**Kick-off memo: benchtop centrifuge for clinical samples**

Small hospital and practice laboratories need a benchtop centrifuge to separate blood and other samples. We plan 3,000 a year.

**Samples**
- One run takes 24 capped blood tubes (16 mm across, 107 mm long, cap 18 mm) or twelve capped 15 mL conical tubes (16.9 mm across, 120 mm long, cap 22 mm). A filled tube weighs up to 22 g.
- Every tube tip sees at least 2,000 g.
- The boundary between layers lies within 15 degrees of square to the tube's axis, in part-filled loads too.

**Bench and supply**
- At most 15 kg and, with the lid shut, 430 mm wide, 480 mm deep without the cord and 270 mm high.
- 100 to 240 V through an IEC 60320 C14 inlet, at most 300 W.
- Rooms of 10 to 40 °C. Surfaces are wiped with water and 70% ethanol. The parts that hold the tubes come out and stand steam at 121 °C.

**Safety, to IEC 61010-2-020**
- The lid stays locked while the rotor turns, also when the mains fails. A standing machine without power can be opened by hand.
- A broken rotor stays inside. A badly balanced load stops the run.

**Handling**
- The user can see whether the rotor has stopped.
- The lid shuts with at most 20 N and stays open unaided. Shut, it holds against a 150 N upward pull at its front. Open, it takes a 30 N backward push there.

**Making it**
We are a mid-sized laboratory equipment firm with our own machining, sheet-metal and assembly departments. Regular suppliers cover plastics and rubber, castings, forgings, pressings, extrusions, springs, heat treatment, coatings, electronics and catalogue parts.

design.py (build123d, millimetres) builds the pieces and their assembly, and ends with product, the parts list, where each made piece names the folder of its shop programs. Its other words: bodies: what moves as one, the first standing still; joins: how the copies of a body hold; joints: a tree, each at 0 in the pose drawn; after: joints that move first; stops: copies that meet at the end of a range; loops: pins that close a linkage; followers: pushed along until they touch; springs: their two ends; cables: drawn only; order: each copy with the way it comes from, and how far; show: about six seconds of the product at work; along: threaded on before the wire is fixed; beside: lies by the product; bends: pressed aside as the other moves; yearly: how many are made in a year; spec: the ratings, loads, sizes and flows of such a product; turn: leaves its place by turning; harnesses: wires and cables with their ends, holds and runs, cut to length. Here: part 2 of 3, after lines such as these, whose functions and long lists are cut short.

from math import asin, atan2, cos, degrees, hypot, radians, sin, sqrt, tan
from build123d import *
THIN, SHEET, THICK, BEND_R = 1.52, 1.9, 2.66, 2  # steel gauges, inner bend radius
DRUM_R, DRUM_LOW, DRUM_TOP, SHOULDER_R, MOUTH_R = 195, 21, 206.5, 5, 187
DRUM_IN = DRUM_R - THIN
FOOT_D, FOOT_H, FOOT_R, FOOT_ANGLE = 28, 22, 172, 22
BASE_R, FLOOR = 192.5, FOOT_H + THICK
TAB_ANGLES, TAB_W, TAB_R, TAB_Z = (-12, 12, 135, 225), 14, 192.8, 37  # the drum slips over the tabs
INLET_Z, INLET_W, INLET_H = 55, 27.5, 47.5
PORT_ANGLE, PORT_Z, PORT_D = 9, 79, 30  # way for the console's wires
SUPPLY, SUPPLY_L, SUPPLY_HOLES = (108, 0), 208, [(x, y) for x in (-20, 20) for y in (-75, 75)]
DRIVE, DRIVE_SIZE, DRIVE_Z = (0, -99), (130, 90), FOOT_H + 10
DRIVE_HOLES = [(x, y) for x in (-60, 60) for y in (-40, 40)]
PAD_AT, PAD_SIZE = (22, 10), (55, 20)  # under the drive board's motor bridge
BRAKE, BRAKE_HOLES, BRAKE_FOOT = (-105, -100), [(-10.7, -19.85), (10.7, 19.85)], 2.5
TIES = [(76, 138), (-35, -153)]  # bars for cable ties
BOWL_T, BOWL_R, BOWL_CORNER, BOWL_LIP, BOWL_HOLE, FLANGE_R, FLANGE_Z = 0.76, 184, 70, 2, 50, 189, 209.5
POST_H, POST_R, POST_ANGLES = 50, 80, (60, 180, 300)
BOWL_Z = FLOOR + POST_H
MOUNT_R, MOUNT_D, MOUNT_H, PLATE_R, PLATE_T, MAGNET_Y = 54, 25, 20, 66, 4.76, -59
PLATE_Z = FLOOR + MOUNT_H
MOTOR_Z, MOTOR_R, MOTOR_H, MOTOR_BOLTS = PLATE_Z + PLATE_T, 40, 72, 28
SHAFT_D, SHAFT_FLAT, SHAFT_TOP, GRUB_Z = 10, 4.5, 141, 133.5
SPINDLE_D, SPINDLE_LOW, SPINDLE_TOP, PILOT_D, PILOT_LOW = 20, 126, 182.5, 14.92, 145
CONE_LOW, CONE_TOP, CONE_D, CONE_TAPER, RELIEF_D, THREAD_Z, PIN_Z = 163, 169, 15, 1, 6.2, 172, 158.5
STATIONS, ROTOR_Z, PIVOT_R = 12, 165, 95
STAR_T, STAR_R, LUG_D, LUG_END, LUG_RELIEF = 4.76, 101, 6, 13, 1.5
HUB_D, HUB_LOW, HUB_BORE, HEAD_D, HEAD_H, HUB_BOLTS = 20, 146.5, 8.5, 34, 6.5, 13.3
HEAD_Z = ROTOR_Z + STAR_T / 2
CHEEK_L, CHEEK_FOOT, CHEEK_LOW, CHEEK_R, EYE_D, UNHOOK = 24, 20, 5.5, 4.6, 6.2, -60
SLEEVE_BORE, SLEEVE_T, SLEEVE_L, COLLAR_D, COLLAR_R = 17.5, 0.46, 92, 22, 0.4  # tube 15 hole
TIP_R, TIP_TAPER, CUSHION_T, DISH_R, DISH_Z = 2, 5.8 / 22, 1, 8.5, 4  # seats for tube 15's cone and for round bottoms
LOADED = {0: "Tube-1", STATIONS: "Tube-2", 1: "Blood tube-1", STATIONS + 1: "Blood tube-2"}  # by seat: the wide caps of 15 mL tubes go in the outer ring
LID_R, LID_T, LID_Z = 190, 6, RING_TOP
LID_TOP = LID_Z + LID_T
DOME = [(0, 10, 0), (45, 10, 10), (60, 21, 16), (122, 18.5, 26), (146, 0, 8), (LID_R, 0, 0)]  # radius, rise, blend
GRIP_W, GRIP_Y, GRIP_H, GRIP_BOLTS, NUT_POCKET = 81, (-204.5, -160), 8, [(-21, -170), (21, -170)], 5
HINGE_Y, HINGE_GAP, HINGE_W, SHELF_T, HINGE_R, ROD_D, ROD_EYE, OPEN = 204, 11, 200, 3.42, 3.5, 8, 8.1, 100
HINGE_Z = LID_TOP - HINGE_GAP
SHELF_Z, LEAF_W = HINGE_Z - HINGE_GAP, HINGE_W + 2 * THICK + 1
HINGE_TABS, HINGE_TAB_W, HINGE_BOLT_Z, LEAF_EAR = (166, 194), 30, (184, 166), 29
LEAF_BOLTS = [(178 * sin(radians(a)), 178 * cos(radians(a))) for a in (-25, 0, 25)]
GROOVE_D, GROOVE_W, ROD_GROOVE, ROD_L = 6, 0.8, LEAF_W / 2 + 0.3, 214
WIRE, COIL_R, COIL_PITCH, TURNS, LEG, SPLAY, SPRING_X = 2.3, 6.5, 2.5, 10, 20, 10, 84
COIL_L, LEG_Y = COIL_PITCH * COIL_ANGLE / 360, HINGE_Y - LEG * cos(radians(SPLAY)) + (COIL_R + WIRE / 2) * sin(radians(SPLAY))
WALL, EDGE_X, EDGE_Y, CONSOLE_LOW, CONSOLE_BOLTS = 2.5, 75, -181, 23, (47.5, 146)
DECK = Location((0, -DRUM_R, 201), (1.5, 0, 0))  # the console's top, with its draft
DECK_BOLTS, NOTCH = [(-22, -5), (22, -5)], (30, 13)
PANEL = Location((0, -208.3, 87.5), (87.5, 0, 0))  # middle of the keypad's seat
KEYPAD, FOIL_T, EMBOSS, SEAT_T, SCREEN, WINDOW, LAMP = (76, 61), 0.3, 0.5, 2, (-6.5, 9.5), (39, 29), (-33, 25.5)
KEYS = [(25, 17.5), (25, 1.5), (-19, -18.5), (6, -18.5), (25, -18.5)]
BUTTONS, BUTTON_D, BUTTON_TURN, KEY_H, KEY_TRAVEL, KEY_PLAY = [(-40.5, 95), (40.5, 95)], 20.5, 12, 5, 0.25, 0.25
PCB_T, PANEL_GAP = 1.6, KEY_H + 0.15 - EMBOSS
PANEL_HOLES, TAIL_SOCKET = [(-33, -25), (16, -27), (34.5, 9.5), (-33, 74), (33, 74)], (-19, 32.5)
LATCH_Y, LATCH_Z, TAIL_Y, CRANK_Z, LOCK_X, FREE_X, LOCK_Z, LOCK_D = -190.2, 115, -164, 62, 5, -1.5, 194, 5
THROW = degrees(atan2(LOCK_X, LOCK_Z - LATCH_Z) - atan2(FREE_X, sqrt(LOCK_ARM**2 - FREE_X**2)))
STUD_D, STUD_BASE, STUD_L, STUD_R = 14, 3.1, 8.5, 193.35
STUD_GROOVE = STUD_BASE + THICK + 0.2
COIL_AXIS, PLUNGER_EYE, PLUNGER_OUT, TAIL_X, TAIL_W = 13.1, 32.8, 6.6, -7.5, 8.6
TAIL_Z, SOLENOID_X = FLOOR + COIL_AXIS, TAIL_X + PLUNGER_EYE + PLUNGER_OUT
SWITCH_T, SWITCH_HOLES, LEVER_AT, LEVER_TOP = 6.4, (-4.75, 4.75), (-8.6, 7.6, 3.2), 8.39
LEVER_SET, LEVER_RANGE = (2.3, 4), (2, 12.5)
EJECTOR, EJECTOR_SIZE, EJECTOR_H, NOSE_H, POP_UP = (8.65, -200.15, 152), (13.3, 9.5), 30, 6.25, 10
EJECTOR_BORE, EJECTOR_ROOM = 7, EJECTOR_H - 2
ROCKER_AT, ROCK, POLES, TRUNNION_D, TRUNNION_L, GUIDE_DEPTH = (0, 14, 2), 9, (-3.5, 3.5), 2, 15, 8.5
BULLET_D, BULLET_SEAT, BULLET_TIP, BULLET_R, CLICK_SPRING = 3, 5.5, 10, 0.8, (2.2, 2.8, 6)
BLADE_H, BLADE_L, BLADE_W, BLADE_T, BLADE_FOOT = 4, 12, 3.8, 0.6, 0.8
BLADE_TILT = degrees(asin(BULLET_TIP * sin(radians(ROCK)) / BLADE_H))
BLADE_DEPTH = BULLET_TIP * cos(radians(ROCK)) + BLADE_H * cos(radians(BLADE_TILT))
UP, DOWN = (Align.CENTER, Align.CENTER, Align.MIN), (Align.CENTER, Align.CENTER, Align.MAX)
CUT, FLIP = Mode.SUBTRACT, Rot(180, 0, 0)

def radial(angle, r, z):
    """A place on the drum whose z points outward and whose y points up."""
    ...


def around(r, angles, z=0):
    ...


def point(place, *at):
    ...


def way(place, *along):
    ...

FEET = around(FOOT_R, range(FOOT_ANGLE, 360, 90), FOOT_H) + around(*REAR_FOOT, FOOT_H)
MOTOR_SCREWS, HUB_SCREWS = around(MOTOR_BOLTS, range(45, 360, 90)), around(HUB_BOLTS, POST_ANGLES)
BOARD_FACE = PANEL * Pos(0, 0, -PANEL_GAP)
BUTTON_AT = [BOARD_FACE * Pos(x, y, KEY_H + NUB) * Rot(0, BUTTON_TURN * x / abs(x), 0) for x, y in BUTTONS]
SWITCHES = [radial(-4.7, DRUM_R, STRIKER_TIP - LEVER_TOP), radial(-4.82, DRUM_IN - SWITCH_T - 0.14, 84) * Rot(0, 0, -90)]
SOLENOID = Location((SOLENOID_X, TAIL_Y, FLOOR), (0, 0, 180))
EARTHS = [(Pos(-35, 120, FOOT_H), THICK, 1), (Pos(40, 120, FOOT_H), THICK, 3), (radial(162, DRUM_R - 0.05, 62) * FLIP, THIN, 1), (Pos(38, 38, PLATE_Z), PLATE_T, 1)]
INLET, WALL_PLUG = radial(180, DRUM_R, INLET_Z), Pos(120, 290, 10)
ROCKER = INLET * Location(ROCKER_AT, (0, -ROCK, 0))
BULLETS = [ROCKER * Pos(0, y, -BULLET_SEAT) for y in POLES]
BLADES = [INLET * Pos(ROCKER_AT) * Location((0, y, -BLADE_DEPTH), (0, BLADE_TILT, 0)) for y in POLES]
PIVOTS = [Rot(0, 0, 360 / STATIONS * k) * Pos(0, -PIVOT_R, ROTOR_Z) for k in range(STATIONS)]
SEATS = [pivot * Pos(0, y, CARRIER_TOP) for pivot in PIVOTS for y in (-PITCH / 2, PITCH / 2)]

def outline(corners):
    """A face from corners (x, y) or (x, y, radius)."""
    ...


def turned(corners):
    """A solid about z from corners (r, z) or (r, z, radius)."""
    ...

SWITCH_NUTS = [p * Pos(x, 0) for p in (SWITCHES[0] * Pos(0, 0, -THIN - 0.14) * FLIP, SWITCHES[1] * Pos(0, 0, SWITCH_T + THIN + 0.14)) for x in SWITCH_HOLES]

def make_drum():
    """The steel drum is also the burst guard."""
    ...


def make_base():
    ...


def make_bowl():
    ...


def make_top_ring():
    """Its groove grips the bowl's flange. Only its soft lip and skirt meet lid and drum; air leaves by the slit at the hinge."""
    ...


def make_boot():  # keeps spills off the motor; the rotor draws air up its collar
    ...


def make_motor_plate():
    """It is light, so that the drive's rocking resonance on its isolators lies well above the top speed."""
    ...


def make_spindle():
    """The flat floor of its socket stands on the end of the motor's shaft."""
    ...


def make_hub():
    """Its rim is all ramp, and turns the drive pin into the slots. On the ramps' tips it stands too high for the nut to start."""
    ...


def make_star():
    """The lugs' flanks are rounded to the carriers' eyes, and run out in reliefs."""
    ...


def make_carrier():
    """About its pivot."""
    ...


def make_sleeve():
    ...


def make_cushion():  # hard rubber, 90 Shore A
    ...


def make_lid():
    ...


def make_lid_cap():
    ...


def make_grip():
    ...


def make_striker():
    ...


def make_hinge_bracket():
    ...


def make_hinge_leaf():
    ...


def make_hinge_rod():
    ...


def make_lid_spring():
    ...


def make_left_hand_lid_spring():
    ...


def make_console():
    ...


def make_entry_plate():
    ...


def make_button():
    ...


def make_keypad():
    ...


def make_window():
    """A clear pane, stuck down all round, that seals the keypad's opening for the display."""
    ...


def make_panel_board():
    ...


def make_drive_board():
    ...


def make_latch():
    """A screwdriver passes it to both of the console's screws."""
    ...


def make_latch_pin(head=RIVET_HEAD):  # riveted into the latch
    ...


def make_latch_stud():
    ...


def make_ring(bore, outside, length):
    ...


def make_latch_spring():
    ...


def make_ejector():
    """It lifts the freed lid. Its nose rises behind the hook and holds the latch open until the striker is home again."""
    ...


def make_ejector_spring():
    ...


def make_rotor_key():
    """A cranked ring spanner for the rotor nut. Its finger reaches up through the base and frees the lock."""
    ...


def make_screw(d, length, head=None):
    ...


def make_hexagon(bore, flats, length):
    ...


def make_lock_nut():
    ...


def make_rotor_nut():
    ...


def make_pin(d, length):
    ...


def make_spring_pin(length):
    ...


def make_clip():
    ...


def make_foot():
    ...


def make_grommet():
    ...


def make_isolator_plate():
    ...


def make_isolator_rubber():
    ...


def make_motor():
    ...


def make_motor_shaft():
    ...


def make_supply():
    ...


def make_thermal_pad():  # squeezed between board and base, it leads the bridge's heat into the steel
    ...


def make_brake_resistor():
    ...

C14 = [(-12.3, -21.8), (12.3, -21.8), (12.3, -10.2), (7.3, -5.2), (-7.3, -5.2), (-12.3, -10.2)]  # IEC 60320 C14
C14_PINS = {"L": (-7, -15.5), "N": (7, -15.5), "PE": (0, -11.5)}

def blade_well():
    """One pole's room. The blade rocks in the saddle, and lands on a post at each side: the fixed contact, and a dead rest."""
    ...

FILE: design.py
def make_inlet():
    with BuildPart() as inlet:
        Box(31, 51.5, 3, align=UP)
        Box(INLET_W - 0.4, INLET_H - 0.4, 24, align=DOWN)
        fillet(inlet.edges().filter_by(Axis.Z), 2)
        with BuildSketch(Plane.XY.offset(3)):
            add(outline(C14))
        extrude(amount=-16.5, mode=CUT)
        with Locations(*[(x, y, -32) for x, y in C14_PINS.values()]):
            Box(0.8, 4.8, 8, align=UP)
            with Locations((0, 0, 18.5)):
                Box(2, 4, 15, align=UP)
        with Locations(ROCKER_AT):
            Box(19.2, 13, 2 * (GUIDE_DEPTH + 0.7), mode=CUT)
            Cylinder(TRUNNION_D / 2 + 0.05, TRUNNION_L + 0.2, rotation=(90, 0, 0), mode=CUT)
            with Locations(*[(0, y, -BLADE_DEPTH) for y in POLES]):
                add(blade_well(), mode=CUT)
        with BuildSketch(Plane.XY.offset(3)):  # fuse drawer
            Rectangle(24, 8)
            Rectangle(23, 7, mode=CUT)
        extrude(amount=-1.5, mode=CUT)
        with BuildSketch(Plane.XZ):
            add(outline([(13, -2.1), (13, -9), (14.5, -2.1)]))
            mirror(about=Plane.YZ)
        extrude(amount=4, both=True)
    return inlet.part


def make_rocker():
    with BuildPart() as rocker:
        with BuildSketch(Plane.XZ):
            add(outline([(-8.8, 3.2), (-8.2, -3), (8.2, -3), (8.8, 3.2), (0, 1.8)]))
        extrude(amount=6.4, both=True)
        Cylinder(TRUNNION_D / 2, TRUNNION_L, rotation=(90, 0, 0))
        with Locations(*[(0, y, -GUIDE_DEPTH) for y in POLES]):  # guides of the plungers
            Cylinder(BULLET_D / 2 + 0.8, GUIDE_DEPTH, align=UP)
            Cylinder(BULLET_D / 2 + 0.05, GUIDE_DEPTH - BULLET_SEAT + CLICK_SPRING[2], align=UP, mode=CUT)
    return rocker.part


def make_rocker_plunger():
    r, tip = BULLET_D / 2, BULLET_SEAT - BULLET_TIP
    with BuildPart() as plunger:
        add(turned([(0, 0), (r, 0), (r, tip + 1.6), (0.45, tip + 1.2), (0.45, tip), (0, tip)]))
        with Locations((0, 0, tip)):
            Sphere(BULLET_R)
    return plunger.part


def make_rocker_spring():
    return make_ring(*CLICK_SPRING)


def make_contact_blade():
    """A see-saw about its round foot, with a cradle on top that closes round the plunger's tip."""
    with BuildPart() as blade:
        with BuildSketch(Plane.XZ):
            Rectangle(BLADE_T, BLADE_H, align=(Align.CENTER, Align.MIN))
            with Locations((0, BLADE_H)):
                Circle(BULLET_R + BLADE_T)
                Circle(BULLET_R + 0.02, mode=CUT)
            split(bisect_by=Plane.XZ.offset(-BLADE_H - 0.3))
            Circle(BLADE_FOOT)
            Rectangle(BLADE_L, BLADE_T)
        extrude(amount=BLADE_W / 2, both=True)
    return blade.part


def make_cord_connector():
    with BuildPart() as plug:
        with BuildSketch(Plane.XY.offset(3)):
            add(outline(C14))
            offset(amount=-0.1)
        extrude(amount=-16)
        with BuildSketch(Plane.XY.offset(3)):
            with Locations((0, -13.5)):
                RectangleRounded(27, 19, 3)
        extrude(amount=30, taper=5)
        with Locations((0, -13.5, 33)):
            Cone(6, 4.5, 18, align=UP)
        with Locations(*[(x, y, 2) for x, y in C14_PINS.values()]):
            Box(1.96, 4, 15, align=DOWN, mode=CUT)
    return plug.part


def make_wall_plug():  # CEE 7/7, angled
    with BuildPart() as plug:
        with Locations(Rot(0, 90, 0)):
            Cone(4.5, 8.5, 40, align=UP)
        with Locations((50, 0, -10)):
            add(turned([(0, 0), (19.5, 0, 5), (19.5, 20), (18.4, 20), (18.4, 38, 1), (0, 38)]))
            with Locations((0, -9.5, 38), (0, 9.5, 38)):
                Cylinder(2.4, 19, align=UP)
    return plug.part


def make_solenoid():
    with BuildPart() as frame:
        Box(39, 28, 24, align=UP)
        with Locations((0, 0, 1.6)):
            Box(35.8, 28, 24, align=UP, mode=CUT)
        with Locations(Location((0, 0, COIL_AXIS), (0, 90, 0))):
            Cylinder(10.5, 36)
            Hole(1.6)
            with Locations((0, 0, -7.8)):
                Cylinder(5.1, 30, align=UP, mode=CUT)
        with GridLocations(20, 0, 2, 1):
            Cylinder(1.5, 1.6, align=UP, mode=CUT)
    return frame.part


def make_plunger():
    with BuildPart() as plunger:
        add(turned([(0, -30.5), (1.5, -30.5), (1.5, -7.8), (5, -7.8), (5, 26.5), (6.6, 26.5), (6.6, 27.1), (5, 27.1), (5, 37), (0, 37)]))
        with Locations((0, 0, 27.5)):
            Box(10, 3, 10, align=UP, mode=CUT)
        with Locations(Location((0, 0, PLUNGER_EYE), (90, 0, 0))):
            Hole(1.5)
    return plunger.part


def make_switch():
    with BuildPart() as case:
        with Locations((0, 2.2, 0)):
            Box(19.8, 10.2, SWITCH_T, align=UP)
        with Locations((0, -5.4, SWITCH_T / 2)):  # potted leads
            Box(19, 5, 5.6)
        with Locations(*[(x, 0) for x in SWITCH_HOLES]):
            Hole(1.175)
        with Locations(LEVER_AT):
            Cylinder(0.65, 3.8, mode=CUT)
    return case.part


def make_switch_lever():
    with BuildPart() as lever:
        Cylinder(0.6, 3.6)
        Box(16, 0.3, 3.6, align=(Align.MIN, Align.CENTER, Align.CENTER))
    return lever.part


def make_key_switch():
    with BuildPart() as case:
        Box(6, 6, 3.5, align=UP)
        with Locations((0, 0, 2 - KEY_TRAVEL)):
            Cylinder(1.8, 3, align=UP, mode=CUT)
    return case.part


def make_display():
    with BuildPart() as display:
        with Locations(SCREEN):
            Box(WINDOW[0] + 6, WINDOW[1] + 5, 4.6, align=UP)
        with Locations(TAIL_SOCKET):  # its flat tail lies in a low socket beside the glass
            Box(13.2, 5.3, 1.9, align=UP)
            with Locations((0, -4, 0.9)):
                Box(9, 8, 0.3)
    return display.part


def make_lamp():  # its flat top fills the keypad's hole
    return turned([(0, 0), (1.9, 0), (1.9, 1), (1.5, 1), (1.5, 5, 0.3), (0, 5)])


def make_tube():  # tube 15, with its cap
    return turned([(0, 0), (TIP_R, 0, 1), (TIP_R + 22 * TIP_TAPER, 22), (8.45, 109), (11, 109), (11, 120, 1), (0, 120)])


def make_blood_tube():  # 16x100, with its cap
    return turned([(0, 0), (7.7, 0, 7.6), (7.9, 90), (9, 90), (9, 107, 1), (0, 107)])


if __name__ == "__main__":
    carrier, sleeve, cushion, button = make_carrier(), make_sleeve(), make_cushion(), make_button()
    foot, clip, mount_plate, mount_rubber = make_foot(), make_clip(), make_isolator_plate(), make_isolator_rubber()
    switch, lever, key_switch, key_stem = make_switch(), make_switch_lever(), make_key_switch(), make_pin(3.5, KEY_H - 2)
    m2, m3, m3_long, m4, m4_long, m6, m6_long = make_screw(2, 10), make_screw(3, 5), make_screw(3, 6), make_screw(4, 12), make_screw(4, 14), make_screw(6, 8), make_screw(6, 10)
    deck_screw, lid_screw, board_screw, tapping_screw = make_screw(3, 8, (5.7, 1.65)), make_screw(4, 14, (7.6, 2.2)), make_screw(2.2, 5), make_screw(2.9, 13)
    nut3, nut4, post, standoff, seal = make_hexagon(3, 5.5, 2.4), make_lock_nut(), make_hexagon(4, 7, POST_H), make_ring(3, 4.2, 10), make_ring(4.3, 9, 0.8)
    lid_nut = make_hexagon(4, 7, 3.2)
    hinge, plunger = Location((0, HINGE_Y, HINGE_Z), (0, 90, 0)), SOLENOID * Location((0, 0, COIL_AXIS), (0, 90, 0))
    stud = radial(0, STUD_R, LATCH_Z) * FLIP
    assembly = Compound(children=[
        Location() * make_base(),  # Base-1
        Location() * make_drum(),  # Drum-1
        *[p * foot for p in FEET],  # Foot
        *[p * Pos(0, 0, -6) * FLIP * m4_long for p in FEET],  # Foot screw
        *[radial(a, DRUM_R, TAB_Z) * m4 for a in TAB_ANGLES],  # Screw M4
        *[radial(a, DRUM_R + SHELF_T, z) * m4 for a in HINGE_TABS for z in HINGE_BOLT_Z],  # Hinge screw
        *[p * FLIP * m4 for p in around(POST_R, POST_ANGLES, FOOT_H)],  # Screw M4
        *[p * m4 for p in around(POST_R, POST_ANGLES, BOWL_Z + BOWL_T + 0.8)],  # Screw M4
        *[radial(a, DRUM_IN - 0.04, z) * FLIP * nut4 for a in HINGE_TABS for z in HINGE_BOLT_Z],  # Nut M4
        *[Pos(x, y, LID_TOP + THICK) * lid_nut for x, y in LEAF_BOLTS],  # Lid nut
        *[Pos(x, y, LID_TOP + GRIP_H - NUT_POCKET) * lid_nut for x, y in GRIP_BOLTS],  # Lid nut
        *[radial(a, TAB_R - THICK, TAB_Z) * FLIP * nut4 for a in TAB_ANGLES],  # Nut M4
        *[p * Pos(0, 0, THICK) * nut4 for p in FEET],  # Nut M4
        *[p * make_pin(4, 12) for p, t, rings in EARTHS],  # Earth stud
        *[p * Pos(0, 0, t) * make_ring(4.3, 8, 0.5) for p, t, rings in EARTHS],  # Toothed washer
        *[p * Pos(0, 0, t + 0.5 + 0.8 * rings) * nut4 for p, t, rings in EARTHS],  # Earth nut
        *[p * post for p in around(POST_R, POST_ANGLES, FLOOR)],  # Bowl post
        *[p * seal for p in around(POST_R, POST_ANGLES, BOWL_Z + BOWL_T)],  # Nylon washer
        Location() * make_bowl(),  # Bowl-1
        Location() * make_top_ring(),  # Top ring-1
        Pos(0, 0, BOWL_Z) * make_boot(),  # Motor boot-1
        *[p * mount_rubber for p in around(MOUNT_R, POST_ANGLES, FLOOR)],  # Isolator rubber
        *[p * end * mount_plate for p in around(MOUNT_R, POST_ANGLES, FLOOR) for end in (Pos(), Pos(0, 0, MOUNT_H) * FLIP)],  # Isolator plate
        *[p * FLIP * m6 for p in around(MOUNT_R, POST_ANGLES, FOOT_H)],  # Isolator screw
        *[p * m6_long for p in around(MOUNT_R, POST_ANGLES, MOTOR_Z)],  # Screw M6
        *[Pos(0, 0, PLATE_Z) * p * FLIP * make_screw(6, 12) for p in MOTOR_SCREWS],  # Motor screw
        Pos(0, 0, PLATE_Z) * make_motor_plate(),  # Motor plate-1
        Pos(0, MAGNET_Y, PLATE_Z - 3) * make_pin(6, 3),  # Imbalance magnet-1
        Pos(0, 0, MOTOR_Z) * make_motor(),  # Motor-1
        Location() * make_motor_shaft(),  # Motor shaft-1
        Location() * make_spindle(),  # Spindle-1
        Location((SHAFT_FLAT + 6, 0, GRUB_Z), (0, 90, 0)) * turned([(0, 0), (2.5, 0), (2.5, -5.4), (1.9, -6), (0, -6)]),  # Set screw-1
        Location((-10, 0, PIN_Z), (0, 90, 0)) * make_spring_pin(20),  # Drive pin-1
        Location() * make_hub(),  # Rotor hub-1
        Pos(0, 0, ROTOR_Z) * make_star(),  # Rotor star-1
        *[Pos(0, 0, HEAD_Z - STAR_T) * p * FLIP * make_screw(3, 8) for p in HUB_SCREWS],  # Hub screw
        Pos(0, 0, HEAD_Z + HEAD_H) * make_rotor_nut(),  # Rotor nut-1
        *[p * carrier for p in PIVOTS],  # Carrier
        *[p * sleeve for p in SEATS],  # Sleeve
        *[p * Pos(0, 0, SLEEVE_T - SLEEVE_L) * cushion for p in SEATS],  # Cushion
        *[p * Pos(0, 0, SLEEVE_T - SLEEVE_L + CUSHION_T) * make_tube() for p in SEATS[::STATIONS]],  # Tube
        *[p * Pos(0, 0, SLEEVE_T - SLEEVE_L + DISH_Z) * make_blood_tube() for p in SEATS[1::STATIONS]],  # Blood tube
        Location() * make_lid(),  # Lid-1
        Pos(0, 0, LID_TOP + DOME[0][1]) * make_lid_cap(),  # Lid cap-1
        Location() * make_grip(),  # Grip-1
        Location() * make_striker(),  # Striker-1
        *[Pos(x, y, LID_Z) * FLIP * lid_screw for x, y in LEAF_BOLTS + GRIP_BOLTS],  # Lid screw
        Location() * make_hinge_leaf(),  # Hinge leaf-1
        Location() * make_hinge_bracket(),  # Hinge bracket-1
        hinge * make_hinge_rod(),  # Hinge rod-1
        hinge * Pos(0, 0, -SPRING_X) * Rot(0, 0, SPLAY) * make_lid_spring(),  # Lid spring-1
        hinge * Pos(0, 0, SPRING_X) * Rot(0, 0, SPLAY) * make_left_hand_lid_spring(),  # Left-hand lid spring-1
        *[p * clip for p in (hinge * Pos(0, 0, ROD_GROOVE), hinge * FLIP * Pos(0, 0, ROD_GROOVE), stud * Pos(0, 0, STUD_GROOVE))],  # Clip
        Location() * make_console(),  # Console-1
        *[radial(0, DRUM_IN - 0.02, z) * FLIP * tapping_screw for z in CONSOLE_BOLTS],  # Tapping screw
        Pos(0, 0, LID_Z + DOME[0][1]) * FLIP * tapping_screw,  # Tapping screw-3
        DECK * make_entry_plate(),  # Entry plate-1
        *[DECK * Pos(x, y, THIN) * deck_screw for x, y in DECK_BOLTS],  # Entry screw
        *[DECK * Pos(x, y, -WALL) * FLIP * nut3 for x, y in DECK_BOLTS],  # Nut M3
        BUTTON_AT[0] * button,  # Open button-1
        BUTTON_AT[1] * button,  # Start button-1
        PANEL * make_keypad(),  # Keypad-1
        PANEL * Pos(*SCREEN, FOIL_T) * make_window(),  # Window-1
        BOARD_FACE * Pos(0, 0, -PCB_T) * make_panel_board(),  # Panel board-1
        *[BOARD_FACE * Pos(x, y, -PCB_T) * FLIP * board_screw for x, y in PANEL_HOLES],  # Panel screw
        BOARD_FACE * make_display(),  # Display-1
        BOARD_FACE * Pos(*LAMP) * make_lamp(),  # Lamp-1
        *[BOARD_FACE * Pos(x, y) * key_switch for x, y in BUTTONS],  # Button switch
        *[BOARD_FACE * Pos(x, y, 2) * key_stem for x, y in BUTTONS],  # Button stem
        *[BOARD_FACE * Pos(x, y) * key_switch for x, y in KEYS],  # Key switch
        *[BOARD_FACE * Pos(x, y, 2) * key_stem for x, y in KEYS],  # Key stem
        Location() * make_latch(),  # Latch-1
        Location((LOCK_X, LATCH_Y, LOCK_Z), (90, 0, 0)) * make_latch_pin(),  # Latch pin-1
        stud * make_latch_stud(),  # Latch stud-1
        SOLENOID * make_solenoid(),  # Solenoid-1
        plunger * Pos(0, 0, PLUNGER_OUT) * make_plunger(),  # Plunger-1
        plunger * Pos(0, 0, 19.5) * make_latch_spring(),  # Latch spring-1
        Location((TAIL_X, TAIL_Y + 5, TAIL_Z), (90, 0, 0)) * make_spring_pin(10),  # Link pin-1
        Pos(EJECTOR) * make_ejector(),  # Ejector-1
        Pos(EJECTOR) * make_ejector_spring(),  # Ejector spring-1
        *[p * switch for p in SWITCHES],  # Lock switch
        *[p * Location(LEVER_AT, (0, 0, a)) * lever for p, a in zip(SWITCHES, LEVER_SET)],  # Switch lever
        *[p * Pos(x, 0) * m2 for p in (SWITCHES[0] * Pos(0, 0, SWITCH_T), SWITCHES[1] * FLIP) for x in SWITCH_HOLES],  # Switch screw
        *[p * make_hexagon(2, 4, 1.6) for p in SWITCH_NUTS],  # Switch nut
        radial(PORT_ANGLE, DRUM_R, PORT_Z) * make_grommet(),  # Grommet-1
        Pos(*SUPPLY, FLOOR) * make_supply(),  # Power supply-1
        Pos(*DRIVE, DRIVE_Z) * make_drive_board(),  # Drive board-1
        Pos(*DRIVE, FLOOR) * Pos(*PAD_AT) * make_thermal_pad(),  # Thermal pad-1
        *[Pos(*DRIVE, FOOT_H) * Pos(x, y) * standoff for x, y in DRIVE_HOLES],  # Standoff
        *[Pos(*DRIVE, DRIVE_Z + PCB_T) * Pos(x, y) * m3 for x, y in DRIVE_HOLES],  # Screw M3
        *[Pos(*SUPPLY, FOOT_H) * Pos(x, y) * FLIP * m3_long for x, y in SUPPLY_HOLES],  # Supply screw
        *[Pos(SOLENOID_X + x, TAIL_Y, FOOT_H - 0.5) * make_ring(3.2, 7, 0.5) for x in (-10, 10)],  # Washer M3
        *[Pos(SOLENOID_X + x, TAIL_Y, FOOT_H - 0.5) * FLIP * m3 for x in (-10, 10)],  # Screw M3
        radial(0, DRUM_R, LATCH_Z) * m3,  # Screw M3-7
        Pos(*BRAKE, FLOOR) * make_brake_resistor(),  # Brake resistor-1
        *[Pos(*BRAKE, FOOT_H) * Pos(x, y) * FLIP * make_screw(3, 8) for x, y in BRAKE_HOLES],  # Resistor screw
        *[Pos(*BRAKE, FLOOR + BRAKE_FOOT) * Pos(x, y) * nut3 for x, y in BRAKE_HOLES],  # Nut M3
        INLET * make_inlet(),  # Mains inlet-1
        ROCKER * make_rocker(),  # Mains rocker-1
        *[p * make_rocker_spring() for p in BULLETS],  # Rocker spring
        *[p * make_rocker_plunger() for p in BULLETS],  # Rocker plunger
        *[p * make_contact_blade() for p in BLADES],  # Contact blade
        INLET * make_cord_connector(),  # Cord connector-1
        WALL_PLUG * make_wall_plug(),  # Wall plug-1
        Location((55, 225, 0), (0, 0, -90)) * make_rotor_key(),  # Rotor key-1
    ])


def made(folder, material, finish, **more):
    return {"folder": folder, "material": material, "finish": finish, **more}


def unit(name, material, finish, grams, **more):
    return {"bought": name, "material": material, "finish": finish, "grams": grams, **more}


def thread(d, place, start, end, male=False):
    return {"male": male, "d": d, "pitch": {3: 0.5, 4: 0.7, 5: 0.8, 6: 1, 8: 1.25}[d], "from": point(place, 0, 0, start), "to": point(place, 0, 0, end)}


def copies(name, last, first=1):
    return [f"{name}-{k}" for k in range(first, last + 1)]


def put(names, side=(0, 0, 1), travel=30, **more):
    return {"put": [names] if isinstance(names, str) else names, "from": list(side), "travel": travel, **more}


def joint(name, kind, on, at, axis, span=None, **more):
    return {"name": name, "type": kind, "on": on, "moves": name, "at": list(at), "axis": list(axis), **({"range": span} if span else {}), **more}


def act(name, moves, grip, at, by, curve, hold="Drum-1"):
    return {"act": name, "joint": moves, "from": curve[0][0], "to": curve[-1][0], "grip": grip, "at": list(at), "hold": hold, "by": by, "curve": curve, "source": "worked"}


def end(on, by, at, out, **more):
    return {"on": on, "by": by, "at": list(at), "out": list(out), **more}


def socket(ref):
    return {"board": "Drive board-1", "ref": ref}


def leads(name, ref, far, run, *wires):
    """A harness from a socket of the drive board to one unit, pin for pin."""
    return {"name": name, "after": "Screw M6-1", "ends": {"board": socket(ref), "unit": far}, "runs": [{"via": ["board", *run, "unit"], "cover": "twisted"}],
            "wires": [[net, f"board.{k + 1}", f"unit.{k + 1}", *rest] for k, (net, *rest) in enumerate(wires)]}


def earth_ring(k, level, *out):
    place, t, _ = EARTHS[k]
    return end(f"Earth stud-{k + 1}", "ring M4", point(place, 0, 0, t + 0.5 + 0.8 * level), way(place, *out, 0), row=way(place, 0, 0, 1))


def bond(name, near, run, far):
    return {"name": name, "after": "Screw M6-1", "ends": {"base": near, "part": far}, "runs": [["base", *run, "part"]], "wires": [["PE", "base.1", "part.1", "0.75 mm2 green-yellow"]]}


def motor_outlet(angle):
    place = radial(angle, MOTOR_R, MOTOR_Z + 11)
    return end("Motor-1", "lead", point(place), way(place, 0, 0, 1), row=way(place, 1, 0, 0))


def switch_leads(k):
    place = SWITCHES[k] * Pos(-6, -7.9, SWITCH_T / 2)
    return end(f"Lock switch-{k + 1}", "lead", point(place), way(place, 0, -1, 0), row=way(place, 1, 0, 0))


ABOVE, BELOW, AHEAD, BEHIND, RIGHT = (0, 0, 1), (0, 0, -1), (0, -1, 0), (0, 1, 0), (1, 0, 0)
OUT, IN, OPENED = way(PANEL, 0, 0, 1), way(PANEL, 0, 0, -1), {"latch": THROW, "lid": OPEN}
STAINLESS, SWINGS, LIFT = "stainless steel 304", [f"swing {k + 1}" for k in range(STATIONS)], SLEEVE_L + 3
GRIP_AT, CLICK = (0, GRIP_Y[0] + 5, LID_TOP + GRIP_H), [[0, 0], [0.15, 2.6], [0.2, 1.4], [KEY_TRAVEL, 2.6]]
STROKE, PUSH = KEY_PLAY + KEY_TRAVEL, [[0, 0], *[[KEY_PLAY + travel, 2 * force] for travel, force in CLICK]]
COLOURS = ("red", "black", "yellow", "white", "grey")
KEY_NAMES = ["open switch", "start switch", "up key", "down key", "minus key", "plus key", "settings key"]
KEY_CASES, KEY_STEMS = (copies(f"Button {part}", len(BUTTONS)) + copies(f"Key {part}", len(KEYS)) for part in ("switch", "stem"))
LID_SPRINGS = ["Lid spring-1", "Left-hand lid spring-1"]
ROCKER_SPRINGS, ROCKER_PLUNGERS, CONTACT_BLADES = (copies(name, len(POLES)) for name in ("Rocker spring", "Rocker plunger", "Contact blade"))
MOTOR = "brushless motor 24 V 230 W, 0.55 N m at 4000 rpm, Hall sensors, 80 x 72, shaft 10 with flat"
ISOLATOR, TACTILE = "rubber buffer mount 25 x 20 M6, two tapped holes", "tactile switch 6 x 6 x 5, surface mount, {} N"
COIL = "pull solenoid 24 V, 48 W pulse coil (6% duty), 12 N at 6.6 mm, frame 39 x 28 x 24, stroke 10, without spring"
MICRO = "sealed lever microswitch 20 x 10 x 6.4, IP67, 0.1 A gold contacts, 0.5 N, with leads"
MODULE = "IEC appliance inlet with switch and fuse T 3.15 A 5 x 20, C14, 10 A, snap-in, 2 mm, prewired, rocker 4 N, switch springs 0.64 N/mm, free length 10"
CORD = "mains cord 3 x 0.75 mm2, plug CEE 7/7 to C13"
# Screws that are set with thread-locking compound (on the lid, a grade for plastics), and what they go into
LOCKED = [(["Set screw-1", "Screw M3-7"], ["Spindle-1", "Latch stud-1"]), (copies("Hub screw", 3), ["Rotor hub-1"] * 3), (copies("Motor screw", 4), ["Motor-1"] * 4),
          (copies("Isolator screw", 3), copies("Isolator plate", 6)[::2]), (copies("Screw M6", 3), copies("Isolator plate", 6)[1::2]),
          (copies("Screw M4", 10, 5), copies("Bowl post", 3) * 2), (copies("Screw M3", 6, 5), ["Solenoid-1"] * 2), (copies("Switch screw", 4), copies("Switch nut", 4)),
          (copies("Entry screw", 2) + copies("Resistor screw", 2), copies("Nut M3", 4)), (copies("Lid screw", 5), copies("Lid nut", 5))]

product = {
    "name": "Benchtop swing-out centrifuge",
    "yearly": 3000,
    "pieces": {
        "Base": made("base", "galvanised steel DX51D", "zinc steel"),
        "Drum": made("drum", "steel DC01", "white paint"),
        "Bowl": made("bowl", STAINLESS, "stainless steel"),
        "Top ring": made("top_ring", "rubber EPDM", "black rubber"),
        "Motor boot": made("boot", "rubber EPDM", "black rubber"),
        "Motor plate": made("motor_plate", "aluminium 5052-H32", "aluminium"),
        "Spindle": made("spindle", "stainless steel 303", "stainless steel", threads=[thread(8, Pos(), THREAD_Z, SPINDLE_TOP, True), thread(5, Location((0, 0, GRUB_Z), (0, 90, 0)), 5, 10)]),
        "Rotor hub": made("hub", "stainless steel 303", "stainless steel", threads=[thread(3, p, HEAD_Z, HEAD_Z + 4) for p in HUB_SCREWS]),
        "Rotor star": made("star", "stainless steel 17-4PH", "stainless steel"),
        "Carrier": made("carrier", "stainless steel 420", "stainless steel"),
        "Sleeve": made("sleeve", STAINLESS, "stainless steel"),
        "Cushion": made("cushion", "rubber EPDM", "black rubber"),
        "Lid": made("lid", "PC", "#2c1a66 clear"),
        "Lid cap": made("lid_cap", "ABS", "black plastic"),
        "Grip": made("grip", "PA6-GF30", "black plastic"),
        "Striker": made("striker", STAINLESS, "stainless steel"),
        "Hinge leaf": made("hinge_leaf", "structural steel S355", "black paint"),
        "Hinge bracket": made("hinge_bracket", "structural steel S355", "black paint"),
        "Hinge rod": made("hinge_rod", "stainless steel 303", "stainless steel"),
        "Lid spring": made("lid_spring", "spring steel", "blackened steel"),
        "Left-hand lid spring": made("left_hand_lid_spring", "spring steel", "blackened steel"),
        "Console": made("console", "ABS V0", "white plastic"),
        "Entry plate": made("entry_plate", STAINLESS, "stainless steel"),
        "Open button": made("button", "ABS", "#1f3f7a plastic"),
        "Start button": made("button", "ABS", "#d8303c plastic"),
        "Keypad": made("keypad", "PET", "#17528a plastic", flexible=True),
        "Window": made("window", "PET", "clear"),
        "Panel board": made("panel_board", "FR4", "green"),
        "Drive board": made("drive_board", "FR4", "green"),
        "Latch": made("latch", "mild steel S235", "zinc steel"),
        "Latch pin": made("latch_pin", STAINLESS, "stainless steel", set=True),
        "Latch stud": made("latch_stud", "brass C360", "brass", threads=[thread(3, Pos(), 0, STUD_L)]),
        "Latch spring": made("latch_spring", STAINLESS, "stainless steel"),
        "Ejector": made("ejector", "acetal (POM)", "black plastic"),
        "Ejector spring": made("ejector_spring", STAINLESS, "stainless steel"),
        "Rotor key": made("rotor_key", STAINLESS, "stainless steel"),
        "Motor": unit(MOTOR, "aluminium", "black paint", 1500, threads=[thread(6, p, 0, 9) for p in MOTOR_SCREWS]),
        "Motor shaft": unit(MOTOR, "steel", "steel", 50),
        "Isolator plate": unit(ISOLATOR, "zinc steel", "zinc steel", 8.4, threads=[thread(6, Pos(), 0, 6)]),
        "Isolator rubber": unit(ISOLATOR, "rubber", "black rubber", 8.8),
        "Power supply": unit("slim enclosed power supply 100-240 V to 24 V 300 W, 208 x 59 x 30", "aluminium", "aluminium", 560, threads=[thread(3, Pos(x, y), 0, 5) for x, y in SUPPLY_HOLES]),
        "Thermal pad": unit("insulating thermal gap pad 55 x 20 x 9, 3 W/m K, 30 Shore 00, self-adhesive", "silicone", "grey rubber", 28),
        "Brake resistor": unit("aluminium-housed wirewound resistor 22 ohm 50 W, holes 39.7 x 21.4", "aluminium", "aluminium", 30),
        "Mains inlet": unit(MODULE, "PA6", "black plastic", 27),
        "Mains rocker": unit(MODULE, "PC", "red plastic", 1.5),
        "Rocker spring": unit(MODULE, "spring steel", "steel", 0.04),
        "Rocker plunger": unit(MODULE, "PA6", "white plastic", 0.03),
        "Contact blade": unit(MODULE, "brass", "brass", 0.4),
        "Cord connector": unit(CORD, "PVC", "black plastic", 25),
        "Wall plug": unit(CORD, "PVC", "black plastic", 45),
        "Solenoid": unit(COIL, "zinc steel", "zinc steel", 95, threads=[thread(3, Pos(x, 0), 0, 1.6) for x in (-10, 10)]),
        "Plunger": unit(COIL, "steel", "steel", 27),
        "Lock switch": unit(MICRO, "PBT", "black plastic", 1.6),
        "Switch lever": unit(MICRO, "stainless steel 301", "stainless steel", 0.15),
        "Button switch": unit(TACTILE.format(5.2), "PA6", "black plastic", 0.25),
        "Button stem": unit(TACTILE.format(5.2), "PA6", "black plastic", 0.05),
        "Key switch": unit(TACTILE.format(2.6), "PA6", "black plastic", 0.25),
        "Key stem": unit(TACTILE.format(2.6), "PA6", "black plastic", 0.05),
        "Display": unit("colour TFT display module 1.8 inch, SPI, 5 V 0.2 W, with 8-way flat tail and its surface-mount socket", "glass", "#3a3d40 plastic", 12),

        "Lamp": unit("red LED 3 mm, flat top, 2 V 10 mA", "epoxy", "#7a1830 plastic", 0.1),
        "Tube": unit("conical centrifuge tube 15 mL with cap", "PP", "white plastic", 6.5, prop=True),
        "Blood tube": unit("blood collection tube 16 x 100 with cap", "PET", "white plastic", 7, prop=True),
        "Foot": unit("rubber foot 28 x 22 with steel washer, screw hole M4", "rubber", "black rubber", 14),
        "Grommet": unit("rubber grommet for a 30 mm hole, 30 x 24, 2 mm panel", "rubber", "black rubber", 2),
        "Bowl post": unit("hexagon standoff M4 x 50, female-female, tapped 12 deep, 7 across flats, brass", "brass", "brass", 14, threads=[thread(4, Pos(), 0, 12), thread(4, Pos(), POST_H, POST_H - 12)]),
        "Toothed washer": unit("toothed lock washer DIN 6798 A 4.3", "zinc steel", "zinc steel", 0.14),
        "Drive pin": unit("slotted spring pin ISO 8752 3 x 20, stainless", "stainless spring steel 301", "stainless steel", 0.66, flexible=True),
        "Link pin": unit("slotted spring pin ISO 8752 3 x 10, stainless", "stainless spring steel 301", "stainless steel", 0.33, flexible=True),
        "Nut M4": {"bought": "ISO10511 M4", "finish": "blackened steel"},
        "Lid nut": {"bought": "ISO4032 M4", "finish": "blackened steel"},
        **{name: {"bought": size, "finish": "stainless steel"} for name, size in {
            "Hub screw": "ISO7045 M3x8", "Screw M4": "ISO7045 M4x12", "Hinge screw": "ISO7045 M4x12", "Entry screw": "ISO7380 M3x8", "Lid screw": "ISO7380 M4x14", "Rotor nut": "DIN1587 M8"}.items()},
        **{name: {"bought": size} for name, size in {
            "Switch screw": "ISO7045 M2x10", "Screw M3": "ISO7045 M3x5", "Supply screw": "ISO7045 M3x6", "Resistor screw": "ISO7045 M3x8", "Foot screw": "ISO7045 M4x14",
            "Isolator screw": "ISO7045 M6x8", "Screw M6": "ISO7045 M6x10", "Motor screw": "ISO7045 M6x12", "Set screw": "ISO4026 M5x6",
            "Panel screw": "TAPPING 2.2x5", "Tapping screw": "TAPPING 2.9x13", "Nut M3": "ISO4032 M3", "Earth nut": "ISO10511 M4", "Switch nut": "ISO4032 M2", "Washer M3": "ISO7089 M3",
            "Nylon washer": "NYLON M4", "Clip": "DIN6799 6", "Earth stud": "STUD M4x12", "Standoff": "STANDOFF M3x10", "Imbalance magnet": "MAGNET 6x3"}.items()},
    },
    "bodies": {
        "frame": ["Base-1"],  # motor and plate sway a few millimetres on their isolators
        "spin": ["Motor shaft-1", "Spindle-1", "Set screw-1", "Drive pin-1", "Rotor hub-1", "Rotor star-1", *copies("Hub screw", 3)],
        "nut": ["Rotor nut-1"],
        **{name: [f"Carrier-{k + 1}", *copies("Sleeve", 2 * k + 2, 2 * k + 1), *copies("Cushion", 2 * k + 2, 2 * k + 1)] for k, name in enumerate(SWINGS)},
        **{f"tube {seat + 1}": [tube] for seat, tube in LOADED.items()},
        "lid": ["Lid-1", "Lid cap-1", "Grip-1", "Striker-1", "Hinge leaf-1", "Tapping screw-3", *copies("Lid screw", 5), *copies("Lid nut", 5)],
        "latch": ["Latch-1", "Latch pin-1"], "plunger": ["Plunger-1", "Link pin-1", "Latch spring-1"],  # the spring's far end stays on the solenoid
        "ejector": ["Ejector-1"], "lid switch": ["Switch lever-1"], "latch switch": ["Switch lever-2"],
        "open button": ["Open button-1"], "start button": ["Start button-1"],
        "mains switch": ["Mains rocker-1", *ROCKER_SPRINGS], "rocker plungers": ROCKER_PLUNGERS, "contact blades": CONTACT_BLADES,
        **{name: [stem] for name, stem in zip(KEY_NAMES, KEY_STEMS)},
    },
    "joins": [
        *[[name, "Base-1", "press"] for name in copies("Standoff", 4) + copies("Earth stud", 2)], ["Earth stud-3", "Drum-1", "press"], ["Earth stud-4", "Motor plate-1", "press"],
        ["Drive pin-1", "Spindle-1", "press"], ["Latch pin-1", "Latch-1", "stake"], ["Link pin-1", "Plunger-1", "press"],
        ["Top ring-1", "Bowl-1", "snap"], ["Motor boot-1", "Bowl-1", "snap"], ["Grommet-1", "Drum-1", "snap"], ["Mains inlet-1", "Drum-1", "snap"],
        ["Cord connector-1", "Mains inlet-1", "press"],  # plugged by hand and held by its contact springs
        ["Keypad-1", "Console-1", "glue"], ["Window-1", "Keypad-1", "glue"], ["Imbalance magnet-1", "Motor plate-1", "glue"], ["Thermal pad-1", "Base-1", "glue"],
        *[[name, "Panel board-1", "solder"] for name in ("Display-1", "Lamp-1", *KEY_CASES)],
        *[[f"Sleeve-{k + 1}", f"Carrier-{k // 2 + 1}", "rests"] for k in range(2 * STATIONS)],
        *[[f"Cushion-{k + 1}", f"Sleeve-{k + 1}", "rests"] for k in range(2 * STATIONS)],
        *[[screw, seat, "glue"] for screws, seats in LOCKED for screw, seat in zip(screws, seats)],
    ],
    "joints": [
        joint("latch", "hinge", "frame", (0, LATCH_Y, LATCH_Z), AHEAD, [0, THROW]),
        joint("plunger", "slide", "frame", (SOLENOID_X, TAIL_Y, TAIL_Z), RIGHT, [0, PLUNGER_OUT]),
        # Latched, the lid stands 0.4 higher at the grip, with the hook against the pin
        joint("lid", "hinge", "frame", (0, HINGE_Y, HINGE_Z), (-1, 0, 0), [0, OPEN], after={"latch": THROW}),
        joint("ejector", "slide", "frame", EJECTOR, ABOVE, [0, POP_UP]),
        joint("spin", "hinge", "frame", (0, 0, MOTOR_Z + MOTOR_H), ABOVE),
        joint("nut", "screw", "spin", (0, 0, HEAD_Z + HEAD_H), ABOVE, [0, 2520], pitch=1.25, comes_out=True, after=OPENED),
        # With a tube in only one of its seats a carrier hangs about 14 aslant, and swings to 81 or 99
        *[joint(name, "hinge", "spin", point(p), way(p, -1, 0, 0), [-15, 99], holds_by="load") for name, p in zip(SWINGS, PIVOTS)],
        *[joint(f"tube {seat + 1}", "slide", SWINGS[seat // 2], point(SEATS[seat]), ABOVE, [0, LIFT], comes_out=True, holds_by="hand", after=OPENED) for seat in LOADED],
        *[joint(name, "hinge", "frame", point(p, *LEVER_AT), way(p, 0, 0, 1), [a - drawn for a in LEVER_RANGE])
          for name, p, drawn in zip(("lid switch", "latch switch"), SWITCHES, LEVER_SET)],
        *[joint(name, "slide", "frame", point(p), IN, [0, STROKE]) for name, p in zip(("open button", "start button"), BUTTON_AT)],
        *[joint(name, "slide", "frame", point(BOARD_FACE, x, y, KEY_H), IN, [0, KEY_TRAVEL]) for name, (x, y) in zip(KEY_NAMES, BUTTONS + KEYS)],
        joint("mains switch", "hinge", "frame", point(ROCKER), ABOVE, [0, 2 * ROCK]),
        joint("rocker plungers", "slide", "mains switch", point(BULLETS[0]), way(ROCKER, 0, 0, 1), [0, BULLET_TIP + BLADE_H - BLADE_DEPTH]),
        joint("contact blades", "hinge", "frame", point(BLADES[0]), BELOW, [0, 2 * BLADE_TILT]),
    ],
    "stops": [
        {"joint": "lid", "at": 0, "between": ["Striker-1", "Ejector-1"]}, {"joint": "lid", "at": OPEN, "between": ["Hinge leaf-1", "Hinge bracket-1"]},
        *[{"joint": "latch", "at": at, "between": ["Latch pin-1", "Drum-1"]} for at in (0, THROW)],
        *[{"joint": f"tube {seat + 1}", "at": 0, "between": [tube, f"Cushion-{seat + 1}"]} for seat, tube in LOADED.items()],
        *[{"joint": "ejector", "at": at, "between": ["Ejector-1", "Console-1"]} for at in (0, POP_UP)],
        {"joint": "nut", "at": 0, "between": ["Rotor nut-1", "Rotor hub-1"]},
        *[{"joint": f"{name.lower()} button", "at": 0, "between": [f"{name} button-1", "Console-1"]} for name in ("Open", "Start")],
        *[{"joint": "mains switch", "at": at, "between": ["Contact blade-1", "Mains inlet-1"]} for at in (0, 2 * ROCK)],
    ],
    "loops": [{"between": ["latch", "plunger"], "type": "slot", "at": [TAIL_X, TAIL_Y, TAIL_Z], "axis": BEHIND, "along": ABOVE},
              {"between": ["rocker plungers", "contact blades"], "at": point(BLADES[0], 0, 0, BLADE_H), "axis": ABOVE}],
    "followers": [
        {"joint": "ejector", "between": ["Ejector-1", "Striker-1"], "toward": 1},
        {"joint": "lid switch", "between": ["Switch lever-1", "Striker-1"], "toward": 1}, {"joint": "latch switch", "between": ["Switch lever-2", "Latch-1"], "toward": 1},
        {"joint": "open switch", "between": ["Button stem-1", "Open button-1"], "toward": -1}, {"joint": "start switch", "between": ["Button stem-2", "Start button-1"], "toward": -1},
    ],
    "bends": [["Top ring-1", "Lid-1"]],
    "springs": [
        {"copy": "Latch spring-1", "from": ["plunger", point(SOLENOID, 26.5 + PLUNGER_OUT, 0, COIL_AXIS)], "to": ["frame", point(SOLENOID, 19.5, 0, COIL_AXIS)]},
        {"copy": "Ejector spring-1", "from": ["frame", list(EJECTOR)], "to": ["ejector", point(Pos(EJECTOR), 0, 0, EJECTOR_ROOM)]},
        *[{"copy": name, "from": ["frame", [side * SPRING_X, LEG_Y, SHELF_Z + WIRE / 2]], "to": ["lid", [side * (SPRING_X - COIL_L), LEG_Y, LID_TOP - WIRE / 2]]}
          for name, side in zip(LID_SPRINGS, (-1, 1))],
        *[{"copy": name, "from": ["mains switch", point(p, 0, 0, CLICK_SPRING[2])], "to": ["rocker plungers", point(p)]} for name, p in zip(ROCKER_SPRINGS, BULLETS)],
    ],
    "harnesses": [
        {"name": "Mains", "after": "Supply screw-1",
         "ends": {"inlet": end("Mains inlet-1", "spade 4.8", point(INLET, 0, -14, -32), AHEAD, pins={pin: point(INLET, x, y, -32) for pin, (x, y) in C14_PINS.items()}),
                  "supply": end("Power supply-1", "ferrule", (SUPPLY[0], SUPPLY_L / 2, FLOOR + 8), BEHIND, row=RIGHT, pitch=9.5),
                  "earth": earth_ring(0, 0, 1, 0), "bond": earth_ring(1, 0, 0.8, 0.6)},
         "holds": {"tie": {"tie": "Base-1", "at": [*TIES[0], FLOOR + 2.6], "along": RIGHT}},
         "runs": [["inlet", 95, "tie", 60, "supply"], ["inlet", 60, "earth"], ["bond", 35, "tie"]],
         "wires": [["L", "inlet.L", "supply.1", "0.75 mm2 brown", 1.2], ["N", "inlet.N", "supply.2", "0.75 mm2 blue", 1.2],
                   ["PE", "inlet.PE", "earth.1", "0.75 mm2 green-yellow"], ["PE", "bond.1", "supply.3", "0.75 mm2 green-yellow"]]},
        bond("Drum earth", earth_ring(1, 1, -0.6, 0.8), [90], earth_ring(2, 0, 0.6, 0.8)), bond("Motor earth", earth_ring(1, 2, 0, -1), [85], earth_ring(3, 0, 0.6, 0.8)),
        {"name": "Brake", "after": "Screw M6-1",
         "ends": {"board": socket("J7"), **{tag: end("Brake resistor-1", "solder", (BRAKE[0], BRAKE[1] + y, FLOOR + 8.7), ABOVE) for tag, y in (("a", -34), ("b", 34))}},
         "runs": [["board", 90, "a"], ["board", 125, "b"]], "wires": [["+24V", "board.1", "a.1", "AWG22 silicone red", 1.2], ["DUMP", "board.2", "b.1", "AWG22 silicone black", 1.2]]},
        leads("24 V", "J1", end("Power supply-1", "ferrule", (SUPPLY[0], -SUPPLY_L / 2, FLOOR + 8), AHEAD, row=RIGHT, pitch=9.5), [150, [95, -130, 48], [68, -118, 66]],
              ("+24V", "AWG16 red", 9.6), ("GND", "AWG16 black", 9.6)),
        leads("Motor", "J2", motor_outlet(8), [56, [15, -66, 67]], ("U", "AWG16 yellow", 7.6), ("V", "AWG16 red", 7.6), ("W", "AWG16 black", 7.6)),
        leads("Halls", "J3", motor_outlet(-15), [62, [-22, -66, 62]], *[(net, f"AWG26 {colour}", 0.03) for net, colour in zip(("+5V", "GND", "HA", "HB", "HC"), COLOURS)]),
        leads("Solenoid", "J4", end("Solenoid-1", "lead", point(SOLENOID, -12, 0, COIL_AXIS + 10.5), ABOVE, row=RIGHT), [60, [51, -148, 64]],
              ("FEED", "AWG24 red", 2), ("COIL", "AWG24 black", 2)),
        leads("Panel", "J6", {"board": "Panel board-1", "ref": "J1"}, [90, [24, -145, 68], [30, -175, 78]],
              *[(net, f"AWG26 {colour}", 0.1) for net, colour in zip(("+5V", "GND", "UP", "DOWN"), COLOURS)]),
        {"name": "Lock switches", "after": "Switch screw-3",
         "ends": {"lid": switch_leads(0), "latch": switch_leads(1), "board": {**socket("J5"), "after": "Screw M3-1"}},
         "holds": {"tie": {"tie": "Base-1", "at": [*TIES[1], FLOOR + 1.5], "along": RIGHT},
                   "tape": {"by": "tape", "on": "Drum-1", "at": point(radial(7.5, DRUM_R + 1.1, 106)), "along": BELOW}},
         "runs": [["lid", 95, [-20, -195.5, 138], [18, -195.8, 126], "tape", 140, [27, -191, 86], [20, -170, 80], [8, -152, 55], [-15, -152, 32], "tie"], ["latch", 110, [-55, -175, 70], [-55, -156, 35], "tie"],
                  ["tie", 80, [-12, -149, 42], [-2, -138, 58], "board"]],
         "wires": [["LOCK", "board.1", "lid.1", "AWG26 white", 0.02], ["SERIES", "board.2", "lid.2", "AWG26 grey", 0.02],
                   ["SERIES", "board.3", "latch.1", "AWG26 grey", 0.02], ["GND", "board.4", "latch.2", "AWG26 black", 0.02]]},
        {"name": "Mains cord",
         "ends": {"connector": end("Mains inlet-1", "C13", point(INLET, 0, -13.5, 51), BEHIND, drawn="Cord connector-1"), "plug": end("Wall plug-1", "mould", point(WALL_PLUG), (-1, 0, 0))},
         "runs": [["connector", 165, [25, 288, 24], [75, 294, 10], "plug"]], "cables": [{"kind": "3x0.75 mains cable", "d": 6.5, "from": "connector", "to": "plug", "amps": 1.2}]},
    ],
    "order": [
        {"put": ["Base-1"]}, put(copies("Earth stud", 2) + copies("Standoff", 4), BELOW), put(copies("Toothed washer", 2)),
        {"group": "drum", "steps": [{"put": ["Drum-1"]}, put("Earth stud-3", way(EARTHS[2][0], 0, 0, -1))]}, put("@drum"), put("Toothed washer-3", way(EARTHS[2][0], 0, 0, 1)),
        *[put(name, way(radial(a, 0, 0), 0, 0, side)) for k, a in enumerate(TAB_ANGLES) for name, side in ((f"Screw M4-{k + 1}", 1), (f"Nut M4-{k + 5}", -1))],
        put("Hinge bracket-1", BEHIND),
        *[put(name, way(radial(HINGE_TABS[k // 2], 0, 0), 0, 0, side)) for k in range(4) for name, side in ((f"Hinge screw-{k + 1}", 1), (f"Nut M4-{k + 1}", -1))],
        put(["Mains inlet-1", "Mains rocker-1", *ROCKER_SPRINGS, *ROCKER_PLUNGERS, *CONTACT_BLADES], BEHIND, 40),
        put("Grommet-1", AHEAD), put("Latch stud-1", BEHIND), put("Screw M3-7", AHEAD),
        {"group": "lock", "steps": [
            {"put": ["Latch-1"]}, put("Latch pin-1", AHEAD), put("Plunger-1", RIGHT), put("Link pin-1", BEHIND), put("Latch spring-1", RIGHT, 60), put("Solenoid-1", RIGHT, 60)]},
        {"put": ["@lock"], "path": [[0, 18, 0], [0, 0, 190]]}, put("Clip-3", (-1, 0, 0), 12), put(copies("Washer M3", 2), BELOW), put(copies("Screw M3", 6, 5), BELOW),
        # The lid's switch is set to a master striker hooked on the latch pin, the other to the latch
        put(["Lock switch-1", "Switch lever-1"], AHEAD), put(copies("Switch screw", 2), way(SWITCHES[0], 0, 0, 1)), put(copies("Switch nut", 2), way(SWITCHES[0], 0, 0, -1)),
        put(["Lock switch-2", "Switch lever-2"], BEHIND), put(copies("Switch screw", 4, 3), way(SWITCHES[1], 0, 0, -1)), put(copies("Switch nut", 4, 3), way(SWITCHES[1], 0, 0, 1)),
        {"group": "panel", "steps": [{"put": ["Panel board-1"]}, put(["Display-1", "Lamp-1"], OUT), *[put(list(pair), OUT) for pair in zip(KEY_CASES, KEY_STEMS)]]},
        {"group": "ejector", "steps": [{"put": ["Ejector-1"]}, put("Ejector spring-1", BELOW)]},
        {"group": "console", "steps": [
            {"put": ["Console-1"]}, put("Entry plate-1"), put(copies("Entry screw", 2), way(DECK, 0, 0, 1)), put(copies("Nut M3", 2), way(DECK, 0, 0, -1), 6),
            put("Open button-1", way(BUTTON_AT[0], 0, 0, -1)), put("Start button-1", way(BUTTON_AT[1], 0, 0, -1)),
            put("@panel", IN), put(copies("Panel screw", 5), IN), put("Keypad-1", OUT), put("Window-1", OUT), put("@ejector", BEHIND)]},
        # The console is set in its screw holes, so that the ejector bottoms 0.4 under the hooked master striker
        put("@console", AHEAD), put(copies("Tapping screw", 2), BEHIND, 60),
        put(copies("Foot", 5), BELOW), put(copies("Foot screw", 5), BELOW), put(copies("Nut M4", 13, 9)),
        put("Power supply-1", travel=200), put(copies("Supply screw", 4), BELOW), put("Earth nut-1"), put("Thermal pad-1"), put("Drive board-1", travel=200), put(copies("Screw M3", 4)),
        put("Brake resistor-1", travel=200), put(copies("Resistor screw", 2), BELOW), put(copies("Nut M3", 4, 3)),
        *[put([f"Isolator rubber-{k}", *copies("Isolator plate", 2 * k, 2 * k - 1)]) for k in (1, 2, 3)], put(copies("Isolator screw", 3), BELOW),
        {"group": "drive", "steps": [
            {"put": ["Motor plate-1"]}, put(["Earth stud-4", "Imbalance magnet-1"], BELOW), put(["Motor-1", "Motor shaft-1"]), put(copies("Motor screw", 4), BELOW),
            put("Spindle-1"), put("Set screw-1", RIGHT), put("Drive pin-1", RIGHT)]},
        put("@drive", travel=200), put("Toothed washer-4"), put(copies("Screw M6", 3)), put(["Earth nut-2", "Earth nut-4"]), put("Earth nut-3", way(EARTHS[2][0], 0, 0, 1)),
        put(copies("Bowl post", 3)), put(copies("Screw M4", 7, 5), BELOW),
        {"group": "bowl", "steps": [{"put": ["Bowl-1"]}, put("Top ring-1"), put("Motor boot-1")]},
        put("@bowl", travel=150), put(copies("Nylon washer", 3)), put(copies("Screw M4", 10, 8)),
        {"group": "rotor", "steps": [
            {"put": ["Rotor star-1"]}, put("Rotor hub-1"), put(copies("Hub screw", 3), BELOW),
            *[{"put": [f"Carrier-{k + 1}"], "turn": {"at": point(p), "axis": way(p, -1, 0, 0), "angle": UNHOOK}, "path": [way(p, 0, -40, 0)]} for k, p in enumerate(PIVOTS)]]},
        put("@rotor", travel=80), put("Rotor nut-1"), put(copies("Sleeve", 2 * STATIONS), travel=140), put(copies("Cushion", 2 * STATIONS), travel=140), put(list(LOADED.values()), travel=140),
        {"group": "lid", "steps": [
            {"put": ["Lid-1"]}, put(["Hinge leaf-1", "Striker-1", "Lid cap-1"]), put("Grip-1"), put(["Tapping screw-3", *copies("Lid screw", 5)], BELOW), put(copies("Lid nut", 5))]},
        # The springs are wound up as the lid goes on, while the ejector holds the latch aside
        put(LID_SPRINGS), put("@lid", travel=60), put("Hinge rod-1", RIGHT, 220), put(copies("Clip", 2)),
        put("Cord connector-1", BEHIND), put(["Wall plug-1", "Rotor key-1"]),
    ],
    "beside": ["Rotor key-1"],
